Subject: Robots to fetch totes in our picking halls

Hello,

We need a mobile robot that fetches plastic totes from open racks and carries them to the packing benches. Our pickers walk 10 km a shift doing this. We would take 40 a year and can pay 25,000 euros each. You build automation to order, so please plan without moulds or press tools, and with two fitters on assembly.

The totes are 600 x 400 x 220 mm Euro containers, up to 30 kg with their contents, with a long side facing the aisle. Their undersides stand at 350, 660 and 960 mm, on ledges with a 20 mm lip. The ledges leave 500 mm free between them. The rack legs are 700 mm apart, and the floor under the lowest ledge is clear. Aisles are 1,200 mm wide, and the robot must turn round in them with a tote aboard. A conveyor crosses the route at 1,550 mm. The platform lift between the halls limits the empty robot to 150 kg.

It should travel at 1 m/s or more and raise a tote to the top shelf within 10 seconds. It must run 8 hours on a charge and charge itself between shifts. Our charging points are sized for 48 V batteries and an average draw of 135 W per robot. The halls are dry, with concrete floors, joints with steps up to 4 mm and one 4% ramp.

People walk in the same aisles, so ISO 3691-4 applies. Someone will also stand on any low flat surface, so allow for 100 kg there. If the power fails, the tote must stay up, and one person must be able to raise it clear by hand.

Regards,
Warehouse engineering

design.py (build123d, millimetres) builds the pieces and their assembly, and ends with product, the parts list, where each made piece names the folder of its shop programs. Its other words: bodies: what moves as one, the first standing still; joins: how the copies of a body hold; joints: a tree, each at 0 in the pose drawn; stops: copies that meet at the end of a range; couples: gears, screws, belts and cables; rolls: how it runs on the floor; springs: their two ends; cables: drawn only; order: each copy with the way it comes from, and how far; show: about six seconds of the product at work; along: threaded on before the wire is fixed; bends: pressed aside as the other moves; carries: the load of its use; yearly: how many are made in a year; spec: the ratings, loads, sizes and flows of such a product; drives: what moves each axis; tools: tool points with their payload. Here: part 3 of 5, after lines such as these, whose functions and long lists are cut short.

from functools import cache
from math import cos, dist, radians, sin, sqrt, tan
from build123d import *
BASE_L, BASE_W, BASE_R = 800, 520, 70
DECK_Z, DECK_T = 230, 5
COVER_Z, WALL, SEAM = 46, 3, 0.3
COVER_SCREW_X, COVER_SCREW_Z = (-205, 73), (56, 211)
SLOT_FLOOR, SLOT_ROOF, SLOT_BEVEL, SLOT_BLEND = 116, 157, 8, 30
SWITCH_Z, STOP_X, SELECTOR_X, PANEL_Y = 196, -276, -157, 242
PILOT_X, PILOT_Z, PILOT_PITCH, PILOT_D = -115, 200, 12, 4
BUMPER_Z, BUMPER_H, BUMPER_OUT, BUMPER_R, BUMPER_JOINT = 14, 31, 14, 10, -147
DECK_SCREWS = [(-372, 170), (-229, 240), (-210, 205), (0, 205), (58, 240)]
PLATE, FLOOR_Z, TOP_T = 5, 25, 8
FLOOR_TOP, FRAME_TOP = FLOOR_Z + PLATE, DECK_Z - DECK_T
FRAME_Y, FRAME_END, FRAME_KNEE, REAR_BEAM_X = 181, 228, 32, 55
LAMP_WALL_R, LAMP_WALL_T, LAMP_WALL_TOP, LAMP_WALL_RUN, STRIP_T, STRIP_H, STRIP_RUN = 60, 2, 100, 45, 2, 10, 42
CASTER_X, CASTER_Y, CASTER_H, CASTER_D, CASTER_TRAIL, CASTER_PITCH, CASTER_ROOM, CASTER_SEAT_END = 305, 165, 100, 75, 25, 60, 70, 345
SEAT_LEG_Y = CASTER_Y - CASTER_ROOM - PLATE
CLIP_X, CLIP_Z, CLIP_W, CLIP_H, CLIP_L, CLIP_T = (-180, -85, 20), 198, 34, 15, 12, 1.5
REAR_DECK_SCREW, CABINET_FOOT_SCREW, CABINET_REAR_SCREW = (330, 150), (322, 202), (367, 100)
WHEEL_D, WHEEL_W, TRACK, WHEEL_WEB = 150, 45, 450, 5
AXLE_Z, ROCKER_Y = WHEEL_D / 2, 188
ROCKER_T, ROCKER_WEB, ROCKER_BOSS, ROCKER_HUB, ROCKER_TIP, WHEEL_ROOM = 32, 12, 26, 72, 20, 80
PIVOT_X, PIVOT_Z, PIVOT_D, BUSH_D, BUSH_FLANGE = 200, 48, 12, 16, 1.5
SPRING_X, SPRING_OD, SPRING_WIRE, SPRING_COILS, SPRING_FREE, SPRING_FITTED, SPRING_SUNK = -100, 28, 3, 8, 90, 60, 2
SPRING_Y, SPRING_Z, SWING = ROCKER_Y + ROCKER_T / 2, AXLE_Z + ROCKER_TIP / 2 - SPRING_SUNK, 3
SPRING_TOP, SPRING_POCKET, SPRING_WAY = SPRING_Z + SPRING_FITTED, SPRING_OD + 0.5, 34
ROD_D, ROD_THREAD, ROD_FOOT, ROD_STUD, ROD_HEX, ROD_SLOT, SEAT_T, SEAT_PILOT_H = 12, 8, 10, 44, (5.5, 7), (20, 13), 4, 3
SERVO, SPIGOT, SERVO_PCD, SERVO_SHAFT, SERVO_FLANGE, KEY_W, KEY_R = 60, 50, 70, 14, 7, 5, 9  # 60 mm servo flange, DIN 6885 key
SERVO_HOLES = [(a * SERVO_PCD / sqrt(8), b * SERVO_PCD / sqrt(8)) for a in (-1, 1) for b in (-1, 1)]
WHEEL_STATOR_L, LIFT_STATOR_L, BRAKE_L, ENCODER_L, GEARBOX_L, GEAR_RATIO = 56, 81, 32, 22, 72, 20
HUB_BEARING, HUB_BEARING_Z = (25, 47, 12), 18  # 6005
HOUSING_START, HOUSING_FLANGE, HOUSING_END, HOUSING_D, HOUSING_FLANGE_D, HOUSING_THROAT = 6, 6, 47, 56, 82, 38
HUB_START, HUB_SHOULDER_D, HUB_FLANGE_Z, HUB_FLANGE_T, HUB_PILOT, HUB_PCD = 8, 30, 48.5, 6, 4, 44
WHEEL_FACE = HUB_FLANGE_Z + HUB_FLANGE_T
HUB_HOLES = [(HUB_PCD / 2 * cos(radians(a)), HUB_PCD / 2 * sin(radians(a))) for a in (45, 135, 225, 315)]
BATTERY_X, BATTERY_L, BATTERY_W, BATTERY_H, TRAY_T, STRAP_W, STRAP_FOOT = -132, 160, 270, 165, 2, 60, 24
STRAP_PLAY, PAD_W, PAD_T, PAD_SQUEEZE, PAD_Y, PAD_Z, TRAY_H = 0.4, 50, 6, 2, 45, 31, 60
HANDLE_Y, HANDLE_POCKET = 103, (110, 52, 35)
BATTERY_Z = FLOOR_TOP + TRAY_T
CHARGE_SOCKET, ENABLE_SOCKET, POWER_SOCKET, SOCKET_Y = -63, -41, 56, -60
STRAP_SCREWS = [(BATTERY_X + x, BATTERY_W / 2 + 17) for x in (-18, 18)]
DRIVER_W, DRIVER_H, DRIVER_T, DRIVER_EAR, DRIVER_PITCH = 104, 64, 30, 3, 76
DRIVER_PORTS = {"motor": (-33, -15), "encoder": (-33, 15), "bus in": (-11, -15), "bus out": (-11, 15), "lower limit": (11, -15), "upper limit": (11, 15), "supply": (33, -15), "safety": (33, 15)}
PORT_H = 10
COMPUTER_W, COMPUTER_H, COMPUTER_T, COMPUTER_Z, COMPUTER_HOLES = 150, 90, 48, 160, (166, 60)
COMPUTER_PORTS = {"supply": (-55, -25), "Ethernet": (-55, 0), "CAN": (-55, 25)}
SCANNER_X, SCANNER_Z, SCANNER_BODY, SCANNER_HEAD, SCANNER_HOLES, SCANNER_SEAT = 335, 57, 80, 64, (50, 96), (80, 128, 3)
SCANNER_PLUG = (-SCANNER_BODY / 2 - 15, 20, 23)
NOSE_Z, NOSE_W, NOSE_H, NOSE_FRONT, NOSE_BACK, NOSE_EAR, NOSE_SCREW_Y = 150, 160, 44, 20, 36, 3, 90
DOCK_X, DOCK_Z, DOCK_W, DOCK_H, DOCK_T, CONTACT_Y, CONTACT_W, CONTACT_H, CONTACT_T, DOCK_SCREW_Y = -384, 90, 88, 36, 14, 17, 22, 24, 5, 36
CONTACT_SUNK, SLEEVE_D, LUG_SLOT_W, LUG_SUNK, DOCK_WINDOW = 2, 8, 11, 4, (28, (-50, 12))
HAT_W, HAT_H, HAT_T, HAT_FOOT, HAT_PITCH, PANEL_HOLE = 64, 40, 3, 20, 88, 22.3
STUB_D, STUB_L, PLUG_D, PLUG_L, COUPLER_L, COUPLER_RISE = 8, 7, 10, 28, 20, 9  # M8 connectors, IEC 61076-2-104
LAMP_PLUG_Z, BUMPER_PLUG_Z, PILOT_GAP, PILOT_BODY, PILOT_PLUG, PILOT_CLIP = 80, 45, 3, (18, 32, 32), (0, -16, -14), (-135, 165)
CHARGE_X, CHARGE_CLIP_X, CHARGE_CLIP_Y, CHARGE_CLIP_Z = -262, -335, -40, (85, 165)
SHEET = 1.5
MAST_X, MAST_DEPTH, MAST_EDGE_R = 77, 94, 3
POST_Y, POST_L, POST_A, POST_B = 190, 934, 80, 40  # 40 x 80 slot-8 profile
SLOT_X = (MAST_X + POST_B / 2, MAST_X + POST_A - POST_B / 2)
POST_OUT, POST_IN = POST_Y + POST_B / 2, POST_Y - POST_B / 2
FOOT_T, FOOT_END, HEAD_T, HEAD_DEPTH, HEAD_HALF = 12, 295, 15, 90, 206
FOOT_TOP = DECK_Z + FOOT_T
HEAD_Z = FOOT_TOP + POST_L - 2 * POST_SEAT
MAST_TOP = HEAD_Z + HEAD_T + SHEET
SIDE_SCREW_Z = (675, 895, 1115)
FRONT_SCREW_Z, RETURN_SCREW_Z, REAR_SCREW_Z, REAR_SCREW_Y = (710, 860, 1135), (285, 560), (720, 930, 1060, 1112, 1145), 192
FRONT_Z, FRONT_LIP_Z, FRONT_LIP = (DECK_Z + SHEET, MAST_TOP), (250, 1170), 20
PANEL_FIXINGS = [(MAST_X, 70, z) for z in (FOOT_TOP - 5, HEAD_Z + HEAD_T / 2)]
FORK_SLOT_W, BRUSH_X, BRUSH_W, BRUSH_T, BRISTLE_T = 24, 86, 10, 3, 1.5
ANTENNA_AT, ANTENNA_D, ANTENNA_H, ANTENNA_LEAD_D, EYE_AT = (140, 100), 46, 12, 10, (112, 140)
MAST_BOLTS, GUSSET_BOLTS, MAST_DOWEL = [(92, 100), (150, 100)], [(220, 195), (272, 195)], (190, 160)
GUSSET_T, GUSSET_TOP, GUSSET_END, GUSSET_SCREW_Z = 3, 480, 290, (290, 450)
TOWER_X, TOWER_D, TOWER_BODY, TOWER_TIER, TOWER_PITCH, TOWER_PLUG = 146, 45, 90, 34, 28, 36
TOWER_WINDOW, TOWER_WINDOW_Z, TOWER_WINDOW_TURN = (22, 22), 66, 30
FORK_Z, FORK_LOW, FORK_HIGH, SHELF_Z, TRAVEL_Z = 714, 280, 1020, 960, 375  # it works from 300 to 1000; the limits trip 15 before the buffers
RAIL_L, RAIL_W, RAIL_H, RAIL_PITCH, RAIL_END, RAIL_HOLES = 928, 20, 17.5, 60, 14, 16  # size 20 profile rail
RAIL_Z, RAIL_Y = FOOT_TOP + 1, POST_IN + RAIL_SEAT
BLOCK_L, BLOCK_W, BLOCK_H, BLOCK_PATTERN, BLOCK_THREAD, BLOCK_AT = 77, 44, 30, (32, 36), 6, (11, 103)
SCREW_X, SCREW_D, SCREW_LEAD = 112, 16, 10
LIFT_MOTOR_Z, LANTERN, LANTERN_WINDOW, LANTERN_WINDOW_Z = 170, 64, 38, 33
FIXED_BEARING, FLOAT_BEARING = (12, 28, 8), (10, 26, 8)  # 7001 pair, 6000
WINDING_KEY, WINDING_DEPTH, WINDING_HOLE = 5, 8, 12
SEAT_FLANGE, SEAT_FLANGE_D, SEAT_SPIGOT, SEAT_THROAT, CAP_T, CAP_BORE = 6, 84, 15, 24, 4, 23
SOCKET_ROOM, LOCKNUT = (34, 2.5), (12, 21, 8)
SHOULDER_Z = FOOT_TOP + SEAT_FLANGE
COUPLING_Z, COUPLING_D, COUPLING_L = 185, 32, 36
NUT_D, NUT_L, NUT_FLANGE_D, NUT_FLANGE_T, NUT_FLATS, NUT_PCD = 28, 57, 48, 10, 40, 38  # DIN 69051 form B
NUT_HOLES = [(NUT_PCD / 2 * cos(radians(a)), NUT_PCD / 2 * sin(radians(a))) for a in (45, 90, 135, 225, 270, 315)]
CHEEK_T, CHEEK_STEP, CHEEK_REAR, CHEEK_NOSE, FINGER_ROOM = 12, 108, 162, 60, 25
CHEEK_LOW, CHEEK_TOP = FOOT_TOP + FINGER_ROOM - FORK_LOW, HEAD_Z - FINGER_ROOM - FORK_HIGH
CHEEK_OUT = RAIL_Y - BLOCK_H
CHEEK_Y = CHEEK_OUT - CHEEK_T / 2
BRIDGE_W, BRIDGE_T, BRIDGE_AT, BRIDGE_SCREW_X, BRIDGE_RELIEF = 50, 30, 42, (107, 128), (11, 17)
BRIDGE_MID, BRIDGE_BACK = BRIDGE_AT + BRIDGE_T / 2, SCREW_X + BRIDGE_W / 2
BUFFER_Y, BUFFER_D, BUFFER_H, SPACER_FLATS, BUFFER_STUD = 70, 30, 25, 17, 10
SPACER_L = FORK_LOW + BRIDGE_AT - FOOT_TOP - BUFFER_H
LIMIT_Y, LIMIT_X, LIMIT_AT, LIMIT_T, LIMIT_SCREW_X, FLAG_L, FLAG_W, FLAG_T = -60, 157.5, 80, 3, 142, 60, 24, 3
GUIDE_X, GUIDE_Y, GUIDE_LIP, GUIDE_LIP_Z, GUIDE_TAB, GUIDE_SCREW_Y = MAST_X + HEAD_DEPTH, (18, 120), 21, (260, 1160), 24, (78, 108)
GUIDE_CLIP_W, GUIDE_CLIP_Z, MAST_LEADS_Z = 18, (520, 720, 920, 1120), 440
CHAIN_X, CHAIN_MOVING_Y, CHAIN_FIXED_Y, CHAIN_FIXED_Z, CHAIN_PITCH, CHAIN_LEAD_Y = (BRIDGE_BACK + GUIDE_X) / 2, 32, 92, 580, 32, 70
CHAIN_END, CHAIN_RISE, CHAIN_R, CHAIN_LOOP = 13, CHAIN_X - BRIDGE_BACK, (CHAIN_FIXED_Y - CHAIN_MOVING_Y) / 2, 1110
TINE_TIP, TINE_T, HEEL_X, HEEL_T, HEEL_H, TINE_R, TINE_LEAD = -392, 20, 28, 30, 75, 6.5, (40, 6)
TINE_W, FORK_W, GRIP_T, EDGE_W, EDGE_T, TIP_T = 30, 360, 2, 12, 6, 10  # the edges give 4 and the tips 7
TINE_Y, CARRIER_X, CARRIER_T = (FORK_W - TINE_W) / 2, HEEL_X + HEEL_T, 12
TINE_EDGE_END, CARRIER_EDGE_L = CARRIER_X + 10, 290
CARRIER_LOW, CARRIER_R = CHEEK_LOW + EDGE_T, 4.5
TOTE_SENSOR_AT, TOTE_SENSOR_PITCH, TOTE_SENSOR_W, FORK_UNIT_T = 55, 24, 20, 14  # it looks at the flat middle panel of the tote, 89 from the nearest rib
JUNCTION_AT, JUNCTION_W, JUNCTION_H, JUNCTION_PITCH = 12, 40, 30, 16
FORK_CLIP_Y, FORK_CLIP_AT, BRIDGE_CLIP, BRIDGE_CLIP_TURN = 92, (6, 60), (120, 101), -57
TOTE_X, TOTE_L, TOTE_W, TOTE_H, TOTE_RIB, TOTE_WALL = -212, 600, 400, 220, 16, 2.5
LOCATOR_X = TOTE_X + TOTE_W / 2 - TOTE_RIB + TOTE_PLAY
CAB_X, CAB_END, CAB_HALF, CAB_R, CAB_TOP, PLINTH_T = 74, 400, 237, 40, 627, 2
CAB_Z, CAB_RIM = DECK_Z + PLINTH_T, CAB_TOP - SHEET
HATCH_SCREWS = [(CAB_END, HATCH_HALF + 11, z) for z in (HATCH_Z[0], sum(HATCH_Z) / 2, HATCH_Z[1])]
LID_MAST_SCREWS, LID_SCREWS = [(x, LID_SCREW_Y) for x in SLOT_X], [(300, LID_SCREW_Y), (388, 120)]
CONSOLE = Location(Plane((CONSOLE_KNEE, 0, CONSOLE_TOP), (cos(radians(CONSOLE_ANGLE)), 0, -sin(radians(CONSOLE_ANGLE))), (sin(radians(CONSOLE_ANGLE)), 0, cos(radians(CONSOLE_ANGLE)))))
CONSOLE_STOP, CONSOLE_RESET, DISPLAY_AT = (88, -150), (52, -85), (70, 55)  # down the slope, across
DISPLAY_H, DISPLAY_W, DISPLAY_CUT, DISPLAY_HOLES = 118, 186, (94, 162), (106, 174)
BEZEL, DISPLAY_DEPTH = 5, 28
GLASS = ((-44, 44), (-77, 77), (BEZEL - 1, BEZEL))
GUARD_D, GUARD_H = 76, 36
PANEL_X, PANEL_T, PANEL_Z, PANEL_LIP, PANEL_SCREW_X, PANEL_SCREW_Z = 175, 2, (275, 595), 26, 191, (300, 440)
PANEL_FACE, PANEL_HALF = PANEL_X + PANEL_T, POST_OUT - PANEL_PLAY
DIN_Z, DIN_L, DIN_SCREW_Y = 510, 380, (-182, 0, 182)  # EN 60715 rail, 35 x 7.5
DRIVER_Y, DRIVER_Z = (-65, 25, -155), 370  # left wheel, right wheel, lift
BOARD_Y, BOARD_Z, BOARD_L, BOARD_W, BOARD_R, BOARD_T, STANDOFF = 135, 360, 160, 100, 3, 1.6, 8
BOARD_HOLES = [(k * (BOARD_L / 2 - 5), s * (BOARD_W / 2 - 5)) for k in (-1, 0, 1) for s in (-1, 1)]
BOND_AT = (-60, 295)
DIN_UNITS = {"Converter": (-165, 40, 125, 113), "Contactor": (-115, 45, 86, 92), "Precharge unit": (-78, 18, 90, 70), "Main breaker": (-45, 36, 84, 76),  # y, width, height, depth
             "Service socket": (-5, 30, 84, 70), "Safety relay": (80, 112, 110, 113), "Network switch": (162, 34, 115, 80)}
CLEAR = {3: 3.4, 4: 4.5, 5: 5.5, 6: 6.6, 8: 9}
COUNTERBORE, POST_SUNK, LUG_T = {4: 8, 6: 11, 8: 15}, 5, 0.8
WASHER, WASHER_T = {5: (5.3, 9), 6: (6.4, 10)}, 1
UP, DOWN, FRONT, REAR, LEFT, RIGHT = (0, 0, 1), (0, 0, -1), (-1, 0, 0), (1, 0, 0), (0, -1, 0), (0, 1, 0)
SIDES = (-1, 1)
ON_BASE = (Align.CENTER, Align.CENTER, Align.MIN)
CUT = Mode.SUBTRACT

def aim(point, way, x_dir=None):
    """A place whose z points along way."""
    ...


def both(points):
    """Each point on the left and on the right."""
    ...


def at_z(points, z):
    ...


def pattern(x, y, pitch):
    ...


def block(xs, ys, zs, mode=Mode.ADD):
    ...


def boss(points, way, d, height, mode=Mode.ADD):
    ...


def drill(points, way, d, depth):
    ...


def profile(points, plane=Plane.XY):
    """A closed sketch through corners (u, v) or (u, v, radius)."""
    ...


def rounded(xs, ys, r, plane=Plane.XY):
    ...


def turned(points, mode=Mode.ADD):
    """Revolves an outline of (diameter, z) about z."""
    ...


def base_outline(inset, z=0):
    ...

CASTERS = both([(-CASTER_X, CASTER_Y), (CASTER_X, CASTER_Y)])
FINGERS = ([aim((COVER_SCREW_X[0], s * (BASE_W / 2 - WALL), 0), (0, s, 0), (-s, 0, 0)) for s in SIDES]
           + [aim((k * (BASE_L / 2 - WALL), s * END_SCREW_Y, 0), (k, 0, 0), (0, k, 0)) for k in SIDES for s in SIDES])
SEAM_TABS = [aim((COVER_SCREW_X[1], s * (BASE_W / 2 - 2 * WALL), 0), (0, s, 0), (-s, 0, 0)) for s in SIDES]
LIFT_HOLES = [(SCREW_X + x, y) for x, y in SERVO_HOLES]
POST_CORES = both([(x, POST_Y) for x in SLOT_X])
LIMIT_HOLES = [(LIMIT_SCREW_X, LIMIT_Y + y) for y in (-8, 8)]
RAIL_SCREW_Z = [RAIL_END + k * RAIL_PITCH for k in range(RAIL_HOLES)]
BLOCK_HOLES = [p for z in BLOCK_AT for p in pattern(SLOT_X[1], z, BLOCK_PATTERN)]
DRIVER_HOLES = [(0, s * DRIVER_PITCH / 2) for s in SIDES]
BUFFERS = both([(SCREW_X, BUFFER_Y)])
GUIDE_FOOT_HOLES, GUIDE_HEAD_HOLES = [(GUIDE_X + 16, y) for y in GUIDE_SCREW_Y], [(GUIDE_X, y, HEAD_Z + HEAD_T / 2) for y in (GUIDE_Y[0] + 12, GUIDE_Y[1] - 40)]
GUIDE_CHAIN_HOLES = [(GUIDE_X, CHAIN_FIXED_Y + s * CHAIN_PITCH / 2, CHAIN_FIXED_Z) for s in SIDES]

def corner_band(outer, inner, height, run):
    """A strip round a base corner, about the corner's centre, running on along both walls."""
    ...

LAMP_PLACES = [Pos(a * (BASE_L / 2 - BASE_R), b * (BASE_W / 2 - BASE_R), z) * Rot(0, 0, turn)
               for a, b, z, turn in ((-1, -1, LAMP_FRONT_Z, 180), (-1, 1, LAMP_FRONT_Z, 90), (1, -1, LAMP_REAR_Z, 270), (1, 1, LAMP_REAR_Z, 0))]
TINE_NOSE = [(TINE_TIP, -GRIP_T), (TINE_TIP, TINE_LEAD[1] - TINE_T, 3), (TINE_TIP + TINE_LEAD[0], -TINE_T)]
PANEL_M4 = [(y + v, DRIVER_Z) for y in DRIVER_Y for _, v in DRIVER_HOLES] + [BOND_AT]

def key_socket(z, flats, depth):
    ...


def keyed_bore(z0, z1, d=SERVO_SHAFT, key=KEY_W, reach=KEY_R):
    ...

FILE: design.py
WHEEL_IN = TRACK / 2 - WHEEL_W / 2 - ROCKER_Y


def make_wheel_centre():
    out = WHEEL_IN + WHEEL_W
    with BuildPart() as p:
        turned([(HUB_SHOULDER_D, WHEEL_FACE), (112, WHEEL_FACE, 5), (116, WHEEL_IN), (126, WHEEL_IN), (126, out), (HUB_SHOULDER_D, out)])
        drill(at_z(HUB_HOLES, WHEEL_FACE), UP, CLEAR[6], WHEEL_WEB)
    return p.part


def make_wheel_tyre():
    with BuildPart() as p:
        turned([(126, WHEEL_IN), (WHEEL_D, WHEEL_IN, 4), (WHEEL_D, WHEEL_IN + WHEEL_W, 4), (126, WHEEL_IN + WHEEL_W)])
    return p.part


def make_caster_plate():
    with BuildPart() as p:
        extrude(rounded((-40, 40), (-40, 40), 8, Plane.XY.offset(CASTER_H)), amount=-4)
        turned([(0, CASTER_H - 4), (50, CASTER_H - 4), (50, 88), (14, 88), (14, 82.9), (26, 82.9), (26, 79), (0, 79)])
        drill(at_z(pattern(0, 0, (CASTER_PITCH, CASTER_PITCH)), CASTER_H), DOWN, CLEAR[8], 4)
    return p.part


def make_caster_fork():
    axle = (CASTER_TRAIL, CASTER_D / 2)
    with BuildPart() as p:
        boss([(0, 0, 83)], UP, 52, 4.95)
        for s in SIDES:
            leg = [(-18, 84), (18, 84), (axle[0] + 14, axle[1] - 10, 9), (axle[0] - 8, axle[1] - 10, 6)]
            extrude(profile(leg, Plane.XZ.offset(s * 14.5)), amount=s * 3)
        boss([(axle[0], -19, axle[1])], RIGHT, 8, 38)
        drill([(0, 0, 83)], UP, 14.1, 5)
    return p.part


def make_caster_wheel():
    with BuildPart() as p:
        turned([(8.1, -14.4), (20, -14.4), (24, -9), (54, -9), (56, -12.5), (CASTER_D, -12.5, 5), (CASTER_D, 12.5, 5), (56, 12.5), (54, 9), (24, 9), (20, 14.4), (8.1, 14.4)])
    return p.part


def make_guide_rail():
    """x runs along the rail, z out of the post."""
    w = RAIL_W / 2
    half = [(w, 0), (w, 5), (w - 2.5, 8), (w - 2.5, 10), (w, 12.5), (w, RAIL_H - 1.5), (w - 1.5, RAIL_H)]
    holes = [(x, 0, RAIL_H) for x in RAIL_SCREW_Z]
    with BuildPart() as p:
        extrude(profile(half + [(-u, v) for u, v in reversed(half)], Plane.YZ), amount=RAIL_L)
        drill(holes, DOWN, 6, RAIL_H)
        drill(holes, DOWN, 9.5, 8.5)
    return p.part


def make_guide_block():
    w, play = RAIL_W / 2 + 0.04, 0.04
    half = [(w, 0), (w, 5), (w - 2.5, 8), (w - 2.5, 10), (w, 12.5), (w, RAIL_H + play)]
    with BuildPart() as p:
        block((-25, 25), (-BLOCK_W / 2, BLOCK_W / 2), (4.6, BLOCK_H))
        block((-BLOCK_L / 2, BLOCK_L / 2), (-BLOCK_W / 2 + 1, BLOCK_W / 2 - 1), (4.6, BLOCK_H - 1))  # end caps with wipers
        extrude(profile(half + [(-u, v) for u, v in reversed(half)], Plane.YZ), amount=BLOCK_L, both=True, mode=CUT)
        drill(at_z(pattern(0, 0, BLOCK_PATTERN[::-1]), BLOCK_H), DOWN, 5, BLOCK_THREAD)
    return p.part


SCREW_END, LOCKNUT_Z, FLOAT_Z = COUPLING_Z + COUPLING_L - 15, SHOULDER_Z - 2 * FIXED_BEARING[2] - LOCKNUT[2], HEAD_Z + 1


def make_ball_screw():
    """Sold with its ends machined. The hexagon socket in its top takes the key that winds the fork up by hand."""
    clip = FLOAT_Z + FLOAT_BEARING[2]
    with BuildPart() as p:
        turned([(0, SCREW_END), (9, SCREW_END), (10, SCREW_END + 0.5), (10, LOCKNUT_Z - 2), (12, LOCKNUT_Z - 2), (12, SHOULDER_Z), (SCREW_D, SHOULDER_Z), (SCREW_D, FLOAT_Z - 2), (14, FLOAT_Z), (10, FLOAT_Z),
                (10, clip), (9.6, clip), (9.6, clip + 1.1), (10, clip + 1.1), (10, clip + 3.5), (9, clip + 4), (0, clip + 4)])
        block((0, 5.9), (-1.5, 1.5), (SCREW_END + 1, SCREW_END + 13))
        key_socket(clip + 4, WINDING_KEY, WINDING_DEPTH)
    return p.part


def make_ball_nut():
    with BuildPart() as p:
        boss([(0, 0, 0)], DOWN, NUT_FLANGE_D, NUT_FLANGE_T)
        block((-NUT_FLATS / 2, NUT_FLATS / 2), (-NUT_FLANGE_D, NUT_FLANGE_D), (-NUT_FLANGE_T, 0), Mode.INTERSECT)
        boss([(0, 0, 0)], UP, NUT_D, NUT_L - NUT_FLANGE_T)
        drill([(0, 0, -NUT_FLANGE_T)], UP, SCREW_D + 0.1, NUT_L)
        drill(at_z(NUT_HOLES, 0), DOWN, CLEAR[5], NUT_FLANGE_T)
    return p.part


def make_coupling():
    # Each hub has a slit and a clamp screw, which face the lantern's window; they are left undrawn
    with BuildPart() as p:
        d, n = COUPLING_D, COUPLING_L
        turned([(0, 0), (d, 0), (d, 12), (d - 4, 12), (d - 4, n - 12), (d, n - 12), (d, n), (0, n)])
        keyed_bore(0, 17)
        keyed_bore(17, n, 10, 3, 5.9)
    return p.part


def make_buffer():
    with BuildPart() as p:
        turned([(0, -BUFFER_STUD), (8, -BUFFER_STUD), (8, 0), (BUFFER_D, 0), (BUFFER_D, BUFFER_H, 2), (0, BUFFER_H)])
    return p.part


def make_buffer_spacer():
    with BuildPart() as p:
        with BuildSketch():
            RegularPolygon(SPACER_FLATS / 2, 6, major_radius=False)
        extrude(amount=SPACER_L)
        boss([(0, 0, 0)], DOWN, 8, BUFFER_STUD)
        drill([(0, 0, SPACER_L)], DOWN, 8, BUFFER_STUD + 4)
    return p.part


def make_switch_edge(length):
    with BuildPart() as p:
        half = EDGE_W / 2
        extrude(profile([(-half, 0), (half, 0), (half, -EDGE_T, 2.5), (-half, -EDGE_T, 2.5)], Plane.YZ), amount=length / 2, both=True)
    return p.part


def make_tine_edge():
    """It covers the tine's underside from side to side, and ends in a cap over the tip."""
    (_, top), (_, chin, _), (knee, under) = TINE_NOSE
    outline = [*TINE_NOSE, (TINE_EDGE_END, under), (TINE_EDGE_END, under - EDGE_T, 2), (knee, under - EDGE_T), (TINE_TIP - TIP_T, chin - EDGE_T + 1, 5), (TINE_TIP - TIP_T, top, 5)]
    with BuildPart() as p:
        extrude(profile(outline, Plane.XZ), amount=TINE_W / 2, both=True)
    return p.part


JUNCTION_PORTS = {"loom": (-1, 1), "right tine": (-1, -1), "carrier": (1, 1), "left tine": (1, -1)}


def junction_port(name):
    side, row = JUNCTION_PORTS[name]
    return aim((side * JUNCTION_W / 2, row * JUNCTION_PITCH / 2, FORK_UNIT_T / 2), (side, 0, 0))


def make_edge_junction():
    with BuildPart() as p:
        extrude(rounded((-JUNCTION_W / 2, JUNCTION_W / 2), (-JUNCTION_H / 2, JUNCTION_H / 2), 2), amount=FORK_UNIT_T)
        with Locations(*map(junction_port, JUNCTION_PORTS)):
            Cylinder(STUB_D / 2, STUB_L, align=ON_BASE)
        drill([(s * JUNCTION_PITCH / 2, 0, 0) for s in SIDES], UP, CLEAR[3], FORK_UNIT_T)
    return p.part


def make_brush_strip():
    """The bristles of a pair meet in the middle of the slot, and part round the cheek and its leads."""
    reach = FORK_SLOT_W / 2 - 0.2
    with BuildPart() as p:
        block((-BRISTLE_T / 2, BRISTLE_T / 2), (0, reach), FRONT_LIP_Z)
        block((-BRISTLE_T, BRISTLE_T), ((FORK_SLOT_W - CHEEK_T) / 2 - 0.2, reach), (FORK_Z + CHEEK_LOW - 2, FORK_Z + HEEL_H), CUT)
        block((-BRUSH_W / 2, BRUSH_W / 2), (0, BRUSH_T), FRONT_LIP_Z)
    return p.part


def make_chain_end():
    with BuildPart() as p:
        block((-20, 20), (-CHAIN_END, CHAIN_END), (0, 3))
        block((-10, 10), (-CHAIN_END, CHAIN_END), (0, CHAIN_RISE + 10))
        drill([(0, -CHAIN_END, CHAIN_RISE)], RIGHT, 12, 2 * CHAIN_END)
        drill([(s * CHAIN_PITCH / 2, 0, 0) for s in SIDES], UP, CLEAR[4], 3)
    return p.part


# ================================================================ Bought: electrics. Units that are screwed down stand on z = 0

def make_battery():
    with BuildPart() as p:
        extrude(rounded((-BATTERY_L / 2, BATTERY_L / 2), (-BATTERY_W / 2, BATTERY_W / 2), 6), amount=BATTERY_H)
        chamfer(p.edges().group_by(Axis.Z)[0], 2)
        length, width, depth = HANDLE_POCKET
        for y in (-HANDLE_Y, HANDLE_Y):  # a sunk handle at each end
            extrude(rounded((-length / 2, length / 2), (y - width / 2, y + width / 2), 8, Plane.XY.offset(BATTERY_H)), amount=-depth, mode=CUT)
            boss([(-length / 2, y, BATTERY_H - 6)], REAR, 10, length)
        for x, w, length in ((CHARGE_SOCKET, 22, 40), (ENABLE_SOCKET, 14, 26), (POWER_SOCKET, 36, 80)):  # keyed plugs in their sockets
            block((x - w / 2, x + w / 2), (SOCKET_Y, SOCKET_Y + length), (BATTERY_H, BATTERY_H + 14))
    return p.part

def make_driver():
    with BuildPart() as p:
        block((-DRIVER_W / 2, DRIVER_W / 2), (-DRIVER_PITCH / 2 - 6, DRIVER_PITCH / 2 + 6), (0, DRIVER_EAR))
        block((-DRIVER_W / 2, DRIVER_W / 2), (-DRIVER_H / 2, DRIVER_H / 2), (0, DRIVER_T))
        for s in SIDES:
            for z in range(6, DRIVER_T - 3, 6):  # fins
                block((s * (DRIVER_W / 2 - 5), s * DRIVER_W / 2), (-DRIVER_H / 2, DRIVER_H / 2), (z, z + 3), CUT)
        drill(at_z(DRIVER_HOLES, 0), UP, CLEAR[4], DRIVER_EAR)
    return p.part


def make_driver_plugs():
    with BuildPart() as p:
        block((-44, 44), (-25, 25), (0, 1))
        for x, y in DRIVER_PORTS.values():
            block((x - 9, x + 9), (y - 6, y + 6), (1, PORT_H))
    return p.part


def make_computer():
    w, h = COMPUTER_W / 2, COMPUTER_H / 2
    with BuildPart() as p:
        block((-w - 15, w + 15), (-h, h), (0, 3))
        block((-w, w), (-h, h), (0, COMPUTER_T))
        for x in range(-30, 31, 10):  # fins
            block((x - 3, x + 3), (-h, h), (COMPUTER_T - 10, COMPUTER_T), CUT)
        for x, y in COMPUTER_PORTS.values():
            block((x - 8, x + 8), (y - 6, y + 6), (COMPUTER_T, COMPUTER_T + PORT_H))
        drill(at_z(pattern(0, 0, COMPUTER_HOLES), 0), UP, CLEAR[4], 3)
    return p.part


def make_antenna():
    with BuildPart() as p:
        turned([(0, 0), (ANTENNA_D, 0), (ANTENNA_D - 4, ANTENNA_H, 4), (0, ANTENNA_H)])
    return p.part


def make_nose_scanner():
    """Its window stands just proud of the nose; z = 0 is the back of its ears."""
    w, h = NOSE_W / 2, NOSE_H / 2
    with BuildPart() as p:
        extrude(rounded((-w, w), (-h, h), 4, Plane.XY.offset(-NOSE_BACK)), amount=NOSE_BACK + NOSE_FRONT)
        chamfer(p.edges().group_by(Axis.Z)[-1], 2)
        extrude(rounded((-NOSE_SCREW_Y - 8, NOSE_SCREW_Y + 8), (-12, 12), 4), amount=NOSE_EAR)
        drill([(s * NOSE_SCREW_Y, 0, 0) for s in SIDES], UP, CLEAR[4], NOSE_EAR)
    return p.part


def make_scanner():
    half, top = SCANNER_BODY / 2, SLOT_FLOOR - WALL - 3 - SCANNER_Z
    with BuildPart() as p:
        block((-half + 6, half - 6), (-SCANNER_HOLES[1] / 2 - 7, SCANNER_HOLES[1] / 2 + 7), (0, 5))
        extrude(rounded((-half, half), (-half, half), 8), amount=top)
        boss(both([SCANNER_PLUG]), REAR, 14, 15)  # M12 plugs
        drill(at_z(pattern(0, 0, SCANNER_HOLES), 0), UP, CLEAR[5], 5)
    return p.part


def make_scanner_head():
    low, high = SLOT_FLOOR - WALL - 3 - SCANNER_Z, SLOT_ROOF - 3 - SCANNER_Z
    with BuildPart() as p:
        turned([(0, low), (SCANNER_HEAD, low), (SCANNER_HEAD, low + 9), (SCANNER_HEAD - 12, low + 11), (SCANNER_HEAD - 2, high - 5), (SCANNER_HEAD - 2, high, 2), (0, high)])
    return p.part


def make_bumper(keep):
    """A hollow rubber switch edge, sold to length with its corners."""
    with BuildPart() as p:
        extrude(base_outline(-BUMPER_OUT), amount=BUMPER_H)
        fillet(p.edges().filter_by(Plane.XY), BUMPER_R)
        extrude(base_outline(4 - BUMPER_OUT, 8), amount=BUMPER_H - 16, mode=CUT)
        extrude(base_outline(WALL - 3, 8), amount=BUMPER_H - 16)
        extrude(base_outline(WALL), amount=BUMPER_H, mode=CUT)
        split(bisect_by=Plane.YZ.offset(BUMPER_JOINT + (1 if keep == Keep.TOP else -1)), keep=keep)
    return p.part


def make_lamp_strip():
    with BuildPart() as p:
        extrude(corner_band(LAMP_WALL_R + STRIP_T, LAMP_WALL_R, STRIP_H, STRIP_RUN), amount=STRIP_H)
    return p.part


def make_pilot_lamps():
    """It sticks on the side of the selector's bracket; its lamps are wider than the light pipes that float with the cover."""
    (width, height, depth), side = PILOT_BODY, SELECTOR_X + HAT_W / 2 - PILOT_X
    with BuildPart() as p:
        block((side, side + width), (-height / 2, height / 2), (-depth, -1))
        boss([(0, k * PILOT_PITCH, 0) for k in (-1, 0, 1)], DOWN, 7.5, 1)
        boss([PILOT_PLUG], LEFT, STUB_D, STUB_L)
    return p.part


def make_light_pipe():
    with BuildPart() as p:
        turned([(0, -1), (PILOT_D + 2, -1), (PILOT_D + 2, 0), (PILOT_D, 0), (PILOT_D, WALL + 0.5, 0.4), (0, WALL + 0.5)])
    return p.part


def make_switch_body(bezel):
    """A 22 mm panel switch; z = 0 is the panel's face."""
    with BuildPart() as p:
        turned([(0, -40), (20, -40), (20, -16), (22, -16), (22, 0), (30, 0), (30, bezel - 1), (28, bezel), (0, bezel)])
    return p.part


def make_stop_head():
    with BuildPart() as p:
        turned([(0, 8), (20, 8), (20, 16), (40, 17), (40, 26, 4), (0, 28)])
    return p.part


def make_selector_knob():
    with BuildPart() as p:
        turned([(0, 8), (26, 8), (25, 14, 1), (0, 14)])
        extrude(rounded((-3.5, 3.5), (-12, 12), 2, Plane.XY.offset(14)), amount=9)
    return p.part


def make_reset_cap():
    with BuildPart() as p:
        turned([(0, 4), (23, 4), (23, 7, 1.5), (0, 7)])
    return p.part


def make_stop_guard():
    with BuildPart() as p:
        turned([(PANEL_HOLE, 0), (GUARD_D, 0), (GUARD_D - 4, GUARD_H, 3), (GUARD_D - 18, GUARD_H, 2), (GUARD_D - 22, 2), (PANEL_HOLE, 2)])
        notch = [(-19, GUARD_H + 1), (-15, GUARD_H - 15, 5), (15, GUARD_H - 15, 5), (19, GUARD_H + 1)]
        extrude(profile(notch, Plane.XZ), amount=GUARD_D, both=True, mode=CUT)
    return p.part


def make_display():
    with BuildPart() as p:
        extrude(rounded((-DISPLAY_H / 2, DISPLAY_H / 2), (-DISPLAY_W / 2, DISPLAY_W / 2), 4), amount=BEZEL)
        h, w = DISPLAY_CUT[0] / 2 - 0.5, DISPLAY_CUT[1] / 2 - 0.5
        extrude(rounded((-h, h), (-w, w), 2), amount=-DISPLAY_DEPTH)
        block(*GLASS, CUT)
        drill(at_z(pattern(0, 0, DISPLAY_HOLES), 0), UP, 3, BEZEL - 0.6)
    return p.part


def make_display_glass():
    with BuildPart() as p:
        block(*GLASS)
    return p.part


def make_tower_body():
    with BuildPart() as p:
        turned([(0, 0), (TOWER_D, 0), (TOWER_D, TOWER_BODY), (TOWER_PLUG, TOWER_BODY), (TOWER_PLUG, TOWER_BODY + 5), (0, TOWER_BODY + 5)])
        drill(both([(0, TOWER_PITCH / 2, 0)]), UP, 4, 11)
        turn = radians(TOWER_WINDOW_TURN)
        with BuildSketch(Plane((0, 0, TOWER_WINDOW_Z), (cos(turn), sin(turn), 0), (sin(turn), -cos(turn), 0)).offset(TOWER_D / 2)):  # framed window of the sounder
            Rectangle(*TOWER_WINDOW)
            Rectangle(*(size - 4 for size in TOWER_WINDOW), mode=CUT)
        extrude(amount=-4, mode=CUT)
    return p.part


def make_tower_tier(last=False):
    top = [(TOWER_D, TOWER_TIER, 2), (0, TOWER_TIER)] if last else [(TOWER_D, TOWER_TIER), (TOWER_PLUG, TOWER_TIER), (TOWER_PLUG, TOWER_TIER + 5), (0, TOWER_TIER + 5)]
    with BuildPart() as p:
        turned([(0, 5), (TOWER_PLUG, 5), (TOWER_PLUG, 0), (TOWER_D - 2, 0), (TOWER_D, 1), *top])
    return p.part


def make_limit_sensor():
    with BuildPart() as p:
        block((-8, 8), (-14, 14), (0, 15))
        drill(both([(0, 8, 0)]), UP, 3, 7)
    return p.part


TOTE_SENSOR_PLUG = (TOTE_SENSOR_W / 2, 0, FORK_UNIT_T / 2)


def make_tote_sensor():
    with BuildPart() as p:
        block((-TOTE_SENSOR_W / 2, TOTE_SENSOR_W / 2), (-16, 16), (0, FORK_UNIT_T))
        boss([(0, 0, FORK_UNIT_T)], UP, 10, 1)
        boss([TOTE_SENSOR_PLUG], REAR, STUB_D, STUB_L)
        drill(both([(0, TOTE_SENSOR_PITCH / 2, 0)]), UP, CLEAR[3], FORK_UNIT_T)
    return p.part


def make_din_rail():
    half = [(13.5, 0), (13.5, 6.5), (17.5, 6.5), (17.5, 7.5), (12.5, 7.5), (12.5, 1)]
    with BuildPart() as p:
        extrude(profile(half + [(-u, v) for u, v in reversed(half)], Plane.YZ), amount=DIN_L / 2, both=True)
        drill([(x, 0, 0) for x in DIN_SCREW_Y], UP, CLEAR[5], 1)
    return p.part


def make_din_unit(width, height, depth):
    """A case with a sprung rail clip, and a step at each end for its terminals."""
    half = [(16.9, 3), (16.9, 6.5), (17.55, 6.5), (17.55, 7.5)]
    with BuildPart() as p:
        block((-width / 2, width / 2), (-height / 2, height / 2), (3, depth - 12))
        block((-width / 2, width / 2), (-22, 22), (3, depth))
        extrude(profile(half + [(-u, v) for u, v in reversed(half)], Plane.YZ), amount=width, both=True, mode=CUT)
    return p.part


def make_cable_lug(d):
    """The lead leaves along its barrel, which ends 4 d from the stud."""
    with BuildPart() as p:
        boss([(0, 0, 0)], UP, 2 * d, LUG_T)
        block((0, 3 * d), (-2, 2), (0, LUG_T))
        boss([(2 * d, 0, 3.2)], REAR, 6, 2 * d)
        drill([(0, 0, 0)], UP, d + 0.3, LUG_T)
    return p.part


def make_tote():
    """Euro container; its rim and ribs stand out round a plain box."""
    w, n, rib, t = TOTE_W / 2, TOTE_L / 2, TOTE_RIB, TOTE_WALL
    with BuildPart() as p:
        extrude(rounded((rib - w, w - rib), (rib - n, n - rib), 6), amount=TOTE_H)
        for z in (9, TOTE_H - 42, TOTE_H - 18, TOTE_H - t):
            extrude(rounded((-w, w), (-n, n), 14, Plane.XY.offset(z)), amount=t)
        for s in SIDES:
            ends, sides = (s * (n - rib - 1), s * n), (s * (w - rib - 1), s * w)
            for k in SIDES:
                for x in (107, 154, 183):
                    block((k * x - t / 2, k * x + t / 2), ends, (9, TOTE_H))
                for z in (53, 137):
                    block((k * 107, k * 183), ends, (z, z + t))
                block((k * 60 - t / 2, k * 60 + t / 2), ends, (TOTE_H - 42, TOTE_H))
                block((k * 28 - t / 2, k * 28 + t / 2), ends, (TOTE_H - 30, TOTE_H - 18))
                for y in (90, 200, 250, 283):
                    block(sides, (k * y - t / 2, k * y + t / 2), (9, TOTE_H))
            block((-60, 60), ends, (TOTE_H - 30 - t, TOTE_H - 30))  # grip
            block((-4, 4), (s * (n - rib + 2), s * (n - rib + 5)), (9, 19))  # card clip
        extrude(rounded((rib + t - w, w - rib - t), (rib + t - n, n - rib - t), 4, Plane.XY.offset(3)), amount=TOTE_H, mode=CUT)
    return p.part


# ================================================================ Where things stand

SIDE_NAME = {-1: "left", 1: "right"}
AXLE = {s: aim((0, s * ROCKER_Y, AXLE_Z), (0, s, 0)) for s in SIDES}
WHEEL_SERVO = {s: aim((0, s * (ROCKER_Y - GEARBOX_L), AXLE_Z), (0, s, 0), (-s, 0, 0)) for s in SIDES}
GEARBOX = {s: aim((0, s * ROCKER_Y, AXLE_Z), (0, s, 0), (-s, 0, 0)) for s in SIDES}
AXLES, GEARBOXES, WHEEL_SERVOS = list(AXLE.values()), list(GEARBOX.values()), list(WHEEL_SERVO.values())
LIFT_SHAFT = Pos(SCREW_X, 0, LIFT_MOTOR_Z)
LIFT_SERVO = LIFT_SHAFT * Rot(0, 0, 180)
SERVO_BACKS = [p * Pos(0, 0, -WHEEL_STATOR_L) for p in WHEEL_SERVOS] + [LIFT_SERVO * Pos(0, 0, -LIFT_STATOR_L)]
HUB_BEARINGS = [p * Pos(0, 0, HUB_BEARING_Z + k * HUB_BEARING[2]) for p in AXLES for k in (0, 1)]
FIXED_BEARINGS = [Pos(SCREW_X, 0, SHOULDER_Z - k * FIXED_BEARING[2]) for k in (2, 1)]
SPRINGS = [Pos(SPRING_X, s * SPRING_Y, 0) for s in SIDES]
PIVOT_BUSHES = [aim((PIVOT_X, s * y, PIVOT_Z), (0, s * way, 0)) for s in SIDES for y, way in ((ROCKER_Y, -1), (ROCKER_Y + ROCKER_T, 1))]
CASTER_PLACES = [Pos(x, y, 0) for x, y in CASTERS]
SIDE_SWITCHES = [(STOP_X, -1), (STOP_X, 1), (SELECTOR_X, -1)]
SWITCH_BRACKETS = [aim((x, s * (FRAME_Y + PLATE), SWITCH_Z), (0, s, 0)) for x, s in SIDE_SWITCHES]
SWITCH_FACES = [aim((x, s * PANEL_Y, SWITCH_Z), (0, s, 0)) for x, s in SIDE_SWITCHES]
GUARD, RESET, DISPLAY = (CONSOLE * Pos(*p, 0) for p in (CONSOLE_STOP, CONSOLE_RESET, DISPLAY_AT))
STOPS = SWITCH_FACES[:2] + [GUARD * Pos(0, 0, 2)]
SWITCH_NUTS = [p * Pos(0, 0, -HAT_T - 4) for p in SWITCH_FACES] + [p * Pos(0, 0, -SHEET - 4) for p in (GUARD, RESET)]
DOCK = aim((DOCK_X, 0, DOCK_Z), FRONT, LEFT)
CONTACTS = [DOCK * Pos(s * CONTACT_Y, 0, DOCK_T - CONTACT_SUNK) for s in SIDES]
CONTACT_LUGS = [DOCK * Pos(s * CONTACT_Y, 0, LUG_SUNK) * Rot(180, 0, 90) for s in SIDES]
NOSE = aim((DOCK_X, 0, NOSE_Z), FRONT, LEFT)
LOOM_CLIPS = [aim((x, s * FRAME_Y, CLIP_Z), (0, -s, 0)) for s in SIDES for x in CLIP_X]
PILOT_LAMPS = aim((PILOT_X, WALL + PILOT_GAP - BASE_W / 2, PILOT_Z), LEFT)
LIGHT_PIPES = [aim((PILOT_X, WALL - BASE_W / 2, PILOT_Z + k * PILOT_PITCH), LEFT) for k in (-1, 0, 1)]
LAMP_CARRIERS = [p * Pos(0, 0, FLOOR_TOP - p.position.Z) for p in LAMP_PLACES]
COUPLERS = [aim((a * (CASTER_SEAT_END - COUPLER_L), b * (SEAT_LEG_Y - COUPLER_RISE), z), (-a, 0, 0), (0, b, 0))  # on the caster seats: four lamps, then two bumpers
            for z, sides in ((LAMP_PLUG_Z, SIDES), (BUMPER_PLUG_Z, [1])) for a in SIDES for b in sides]
CHARGE_CLIPS = [aim((CHARGE_CLIP_X, 0, FLOOR_TOP), UP), aim((CHARGE_X, CHARGE_CLIP_Y, FLOOR_TOP), UP, LEFT),
                aim((CHARGE_X, -SEAT_LEG_Y, CHARGE_CLIP_Z[0]), RIGHT, UP), aim((CHARGE_X, -COMPUTER_W / 2, CHARGE_CLIP_Z[1]), LEFT, UP)]
DRIVERS = [aim((PANEL_FACE, y, DRIVER_Z), REAR, UP) for y in DRIVER_Y]
COMPUTER = aim((-FRAME_END, 0, COMPUTER_Z), FRONT, LEFT)
ANTENNAS = [Pos(x, y, MAST_TOP) for x, y in both([ANTENNA_AT])]
SCANNER = Pos(SCANNER_X, 0, SCANNER_Z)
BATTERY_TOP = BATTERY_Z + BATTERY_H
BATTERY_PADS = [*[Pos(BATTERY_X, s * PAD_Y, BATTERY_TOP - PAD_SQUEEZE) for s in SIDES],  # under the strap, and inside the tray's walls
                *[aim((BATTERY_X + s * (BATTERY_L / 2 - PAD_SQUEEZE), 0, BATTERY_Z + PAD_Z), (s, 0, 0)) for s in SIDES]]
POSTS = [Pos(MAST_X + POST_A / 2, s * POST_Y, (FOOT_TOP + HEAD_Z + s * POST_L) / 2) * Rot(90 + 90 * s, 0, 0) for s in SIDES]
JAMBS = [Pos(MAST_X, 0, sum(FRONT_Z)) * Rot(180, 0, 0), Pos(MAST_X, 0, 0)]
BRUSHES = [Pos(BRUSH_X, s * (CHEEK_Y + k * FORK_SLOT_W / 2), 0) * Rot(0, 0, 90 + 90 * s * k) for k in SIDES for s in SIDES]
BUFFER_SPACERS = [aim((x, y, z), way) for z, way in ((FOOT_TOP, UP), (HEAD_Z, DOWN)) for x, y in BUFFERS]
GUIDE_CLIPS = [aim((GUIDE_X + SHEET - GUIDE_LIP + GUIDE_CLIP_W / 2, GUIDE_Y[0], z), LEFT, UP) for z in GUIDE_CLIP_Z]
RAILS = [aim((SLOT_X[1], s * RAIL_Y, RAIL_Z), (0, -s, 0), UP) for s in SIDES]
FORK = Pos(0, 0, FORK_Z)
BRIDGE = FORK * Pos(SCREW_X, 0, BRIDGE_AT)
LIMIT_BRACKETS = [Pos(LIMIT_X, LIMIT_Y, FOOT_TOP), Pos(LIMIT_X, LIMIT_Y, HEAD_Z) * Rot(180, 0, 0)]
LIMIT_Z = (FOOT_TOP + LIMIT_AT, HEAD_Z - LIMIT_AT)
LIMIT_SENSORS = [aim((LIMIT_X, LIMIT_Y, z), FRONT) for z in LIMIT_Z]
CHAIN_ENDS = [aim((BRIDGE_BACK, CHAIN_MOVING_Y, FORK_Z + BRIDGE_MID), REAR), aim((GUIDE_X, CHAIN_FIXED_Y, CHAIN_FIXED_Z), FRONT)]
TOTE_SENSOR = aim((CARRIER_X, 0, FORK_Z + TOTE_SENSOR_AT), FRONT)
JUNCTION = aim((CARRIER_X, 0, FORK_Z + JUNCTION_AT), FRONT, LEFT)
FORK_CLIPS = [FORK * Pos(*BRIDGE_CLIP, BRIDGE_AT + BRIDGE_T) * Rot(0, 0, BRIDGE_CLIP_TURN),
              *[aim((CARRIER_X, s * FORK_CLIP_Y, FORK_Z + FORK_CLIP_AT[row]), FRONT) for s, row in ((-1, 0), (1, 0), (1, 1))]]
PILOT_SADDLE = aim((PILOT_CLIP[0], -FRAME_Y, PILOT_CLIP[1]), RIGHT, UP)
SMALL_CLIPS = [*GUIDE_CLIPS, *CHARGE_CLIPS, PILOT_SADDLE, *FORK_CLIPS]
PLUGS = {**dict(zip(("lamp 1", "lamp 2", "lamp 3", "lamp 4", "front bumper", "rear bumper"), COUPLERS)), "pilot lamps": PILOT_LAMPS * aim(PILOT_PLUG, LEFT),
         "tote sensor": TOTE_SENSOR * aim(TOTE_SENSOR_PLUG, REAR), **{name: JUNCTION * junction_port(name) for name in JUNCTION_PORTS}}
LOCATORS = [FORK * Pos(LOCATOR_X, s * TINE_Y, -GRIP_T) for s in SIDES]
TINES = [FORK * Pos(0, s * TINE_Y, 0) for s in SIDES]
CARRIER_EDGE = FORK * Pos(CARRIER_X + CARRIER_T / 2, 0, CARRIER_LOW) * Rot(0, 0, 90)
BOARD = aim((PANEL_X + STANDOFF, BOARD_Y, BOARD_Z), REAR, UP)
BOND_CABINET = (CABINET_FOOT_SCREW[0], -CABINET_FOOT_SCREW[1], CAB_Z + SHEET)
PLATE_LUG, CABINET_LUG = aim((PANEL_FACE, *BOND_AT), REAR, LEFT), aim(BOND_CABINET, UP, RIGHT)


def din_unit(name):
    y, *size = DIN_UNITS[name]
    return aim((PANEL_FACE, y, DIN_Z), REAR) * make_din_unit(*size)


def heads(points, way, x_dir=None):
    return [aim(p, way, x_dir) for p in points]


def on(place, points, z, turn=0):
    return [place * Pos(x, y, z) * Rot(turn, 0, 0) for x, y in points]


def outward(points, x_dir=None, sense=1):
    """On both sides, pointing away from the centre plane, or toward it."""
    return [aim(p, (0, sense if p[1] > 0 else -sense, 0), x_dir) for p in both(points)]


SIDE_FIXINGS = [(x, z) for x in SLOT_X for z in SIDE_SCREW_Z]
GUSSET_FIXINGS = [(x, z) for x in SLOT_X for z in GUSSET_SCREW_Z]
RAIL_FIXINGS = [(SLOT_X[1], RAIL_Z + z) for z in RAIL_SCREW_Z]
PANEL_BACK = aim((PANEL_X, 0, 0), REAR)
CASTER_HOLES = [p for c in CASTERS for p in pattern(*c, (CASTER_PITCH, CASTER_PITCH))]


def block_seats(y):
    return outward([(x, y, FORK_Z + z) for x, z in BLOCK_HOLES], None, -1)


# Each set of fasteners: its piece and its places; z points the way that it comes from.
# Screws in the running gear, the mast and the fork that have no lock washer are set with medium threadlocker, which the joins leave out
FIXINGS = {
    "caster nuts": ("Weld nut M8", heads(at_z(CASTER_HOLES, CASTER_H + PLATE), UP)),
    "casters": ("Button screw M8x16", heads(at_z(CASTER_HOLES, CASTER_H - 4), DOWN)),
    "scanner nuts": ("Clinch nut M5", on(SCANNER, pattern(0, 0, SCANNER_HOLES), -SCANNER_SEAT[2], 180)),
    **{f"{SIDE_NAME[s]} housing": ("Cap screw M5x30", on(AXLE[s], SERVO_HOLES, ROCKER_WEB + HOUSING_FLANGE)) for s in SIDES},
    **{f"{SIDE_NAME[s]} servo": ("Cap screw M5x16", on(WHEEL_SERVO[s], SERVO_HOLES, -SERVO_FLANGE, 180)) for s in SIDES},
    **{f"{SIDE_NAME[s]} wheel washers": ("Lock washer M6", on(AXLE[s], HUB_HOLES, WHEEL_FACE + WHEEL_WEB)) for s in SIDES},
    **{f"{SIDE_NAME[s]} wheel": ("Button screw M6x12", on(AXLE[s], HUB_HOLES, WHEEL_FACE + WHEEL_WEB + WASHER_T)) for s in SIDES},
    "rod nuts": ("Weld nut M8", [p * Pos(0, 0, FLOOR_TOP) for p in SPRINGS]),
    "spring nuts": ("Lock nut M8", [p * Pos(0, 0, SPRING_TOP + SEAT_T) for p in SPRINGS]),
    "scanner": ("Cap screw M5x10", on(SCANNER, pattern(0, 0, SCANNER_HOLES), 5)),
    "nose scanner": ("Cap screw M4x8", on(NOSE, [(s * NOSE_SCREW_Y, 0) for s in SIDES], NOSE_EAR)),
    "computer": ("Cap screw M4x8", on(COMPUTER, pattern(0, 0, COMPUTER_HOLES), 3)),
    "contacts": ("Countersunk screw M5x25", [p * Pos(0, 0, CONTACT_T) for p in CONTACTS]),
    "contact nuts": ("Lock nut M5", on(DOCK, [(s * CONTACT_Y, 0) for s in SIDES], LUG_SUNK - LUG_T, 180)),
    "dock": ("Cap screw M4x12", on(DOCK, [(s * DOCK_SCREW_Y, 0) for s in SIDES], DOCK_T - 7)),
    "battery washers": ("Lock washer M5", heads(at_z(both(STRAP_SCREWS), BATTERY_Z + TRAY_T), UP)),
    "battery": ("Cap screw M5x10", heads(at_z(both(STRAP_SCREWS), BATTERY_Z + TRAY_T + WASHER_T), UP)),
    "switch brackets": ("Button screw M5x8", [q for p in SWITCH_BRACKETS for q in on(p, [(s * HAT_PITCH / 2, 0) for s in SIDES], HAT_T)]),
    "covers": ("Flange screw M4x8", [q for p in FINGERS for q in on(p, [(0, z) for z in COVER_SCREW_Z], WALL)]),
    "cover seams": ("Flange screw M4x10", [q for p in SEAM_TABS for q in on(p, [(0, z) for z in COVER_SCREW_Z], 2 * WALL)]),
    "rear deck": ("Countersunk screw M5x12", heads(at_z(both([REAR_DECK_SCREW]), DECK_Z), UP)),
    "front deck": ("Countersunk screw M5x12", heads(at_z(both(DECK_SCREWS), DECK_Z), UP)),
    "rail nuts": ("Slot nut M5", outward([(x, POST_IN, z) for x, z in RAIL_FIXINGS], UP, -1)),
    "side nuts": ("Slot nut M5", outward([(x, POST_OUT, z) for x, z in SIDE_FIXINGS], UP)),
    "front nuts": ("Slot nut M5", heads(both([(MAST_X, POST_Y, z) for z in RETURN_SCREW_Z + FRONT_SCREW_Z]), FRONT, UP)),
    "gusset nuts": ("Slot nut M8", outward([(x, POST_OUT, z) for x, z in GUSSET_FIXINGS], UP)),
    "rails": ("Cap screw M5x18", outward([(x, RAIL_Y - RAIL_H + 8.5, z) for x, z in RAIL_FIXINGS], None, -1)),
    **{f"{SIDE_NAME[s]} post": ("Button screw M8x25", heads([(x, s * POST_Y, DECK_Z + POST_SUNK) for x in SLOT_X], DOWN)) for s in SIDES},
    "post heads": ("Button screw M8x25", heads(at_z(POST_CORES, HEAD_Z + HEAD_T - POST_SUNK), UP)),
    "ball nut": ("Cap screw M5x20", on(BRIDGE, NUT_HOLES, -NUT_FLANGE_T, 180)),
    "bridge": ("Button screw M8x25", outward([(x, CHEEK_OUT, FORK_Z + BRIDGE_MID) for x in BRIDGE_SCREW_X])),
    "block washers": ("Lock washer M5", block_seats(CHEEK_OUT - CHEEK_T)),
    "blocks": ("Cap screw M5x18", block_seats(CHEEK_OUT - CHEEK_T - WASHER_T)),
    "flag": ("Countersunk screw M4x10", heads([(BRIDGE_BACK + FLAG_T, LIMIT_Y, FORK_Z + BRIDGE_MID + s * 7) for s in SIDES], REAR)),
    "moving chain end": ("Button screw M4x10", on(CHAIN_ENDS[0], [(s * CHAIN_PITCH / 2, 0) for s in SIDES], 3)),
    "fixed chain end": ("Button screw M4x8", on(CHAIN_ENDS[1], [(s * CHAIN_PITCH / 2, 0) for s in SIDES], 3)),
    "guide nuts": ("Clinch nut M4", heads([(x + SHEET, y, z) for x, y, z in GUIDE_CHAIN_HOLES], REAR)),
    "chain guide": ("Button screw M4x8", heads(at_z(GUIDE_FOOT_HOLES, FOOT_TOP + SHEET), UP) + heads([(x + SHEET, y, z) for x, y, z in GUIDE_HEAD_HOLES], REAR)),
    "bearing seat": ("Cap screw M5x30", heads(at_z(LIFT_HOLES, SHOULDER_Z + CAP_T), UP)),
    "lift servo": ("Cap screw M5x16", on(LIFT_SERVO, SERVO_HOLES, -SERVO_FLANGE, 180)),
    "limit brackets": ("Button screw M5x12", heads(at_z(LIMIT_HOLES, FOOT_TOP + LIMIT_T), UP) + heads(at_z(LIMIT_HOLES, HEAD_Z - LIMIT_T), DOWN)),
    "limit sensors": ("Button screw M3x8", heads([(LIMIT_X + LIMIT_T, LIMIT_Y, z + s * 8) for z in LIMIT_Z for s in SIDES], REAR)),
    "gussets": ("Button screw M8x12", outward([(x, POST_OUT + GUSSET_T, z) for x, z in GUSSET_FIXINGS])),
    "mast": ("Cap screw M8x25", heads(at_z(both(MAST_BOLTS), FOOT_TOP), UP)),
    "gusset feet": ("Cap screw M8x30", heads(at_z(both(GUSSET_BOLTS), FOOT_TOP + GUSSET_T), UP)),
    "plate nuts M5": ("Clinch nut M5", outward([(PANEL_SCREW_X, PANEL_HALF - PANEL_T, z) for z in PANEL_SCREW_Z], None, -1) + heads([(PANEL_X, y, DIN_Z) for y in DIN_SCREW_Y], FRONT)),

    "plate nuts M4": ("Clinch nut M4", heads([(PANEL_X, y, z) for y, z in PANEL_M4], FRONT)),
    "DIN rail": ("Button screw M5x8", heads([(PANEL_FACE + 1, y, DIN_Z) for y in DIN_SCREW_Y], REAR)),
    "drivers": ("Cap screw M4x8", [q for p in DRIVERS for q in on(p, DRIVER_HOLES, DRIVER_EAR)]),
    "board": ("Button screw M3x6", on(BOARD, BOARD_HOLES, BOARD_T)),
    "bond": ("Button screw M4x8", heads([(PANEL_FACE + LUG_T, *BOND_AT)], REAR)),
    "electrical plate": ("Button screw M5x8", outward([(PANEL_SCREW_X, POST_OUT + GUSSET_T, z) for z in PANEL_SCREW_Z])),
    "rim nuts": ("Clinch nut M4", heads(at_z(both(LID_MAST_SCREWS + LID_SCREWS), CAB_RIM - SHEET), DOWN)),
    "hatch nuts": ("Clinch nut M4", heads([(x - SHEET, y, z) for x, y, z in both(HATCH_SCREWS)], FRONT)),
    "hatch": ("Button screw M4x6", heads([(x + SHEET, y, z) for x, y, z in both(HATCH_SCREWS)], REAR)),
    "shell feet": ("Button screw M6x16", heads([(*BOND_CABINET[:2], BOND_CABINET[2] + LUG_T), (*CABINET_FOOT_SCREW, CAB_Z + SHEET)], UP)),
    "shell rear": ("Button screw M5x16", heads(at_z(both([CABINET_REAR_SCREW]), CAB_Z + SHEET), UP)),
    "shell front": ("Button screw M5x12", heads(both([(CAB_X, POST_Y, z) for z in RETURN_SCREW_Z]), FRONT)),
    "jambs": ("Button screw M5x12", heads(both([(MAST_X - SHEET, POST_Y, z) for z in FRONT_SCREW_Z]), FRONT)),
    "mast front": ("Button screw M4x8", heads(both([(x - SHEET, y, z) for x, y, z in PANEL_FIXINGS]), FRONT)),
    "display": ("Button screw M3x5", on(DISPLAY, pattern(0, 0, DISPLAY_HOLES), -SHEET, 180)),
    "lid": ("Button screw M4x8", heads(at_z(both(LID_SCREWS), CAB_TOP), UP)),
    **{f"{SIDE_NAME[s]} side nuts": ("Clinch nut M4", heads([(MAST_X + MAST_DEPTH - SHEET, s * REAR_SCREW_Y, z) for z in REAR_SCREW_Z], FRONT)) for s in SIDES},
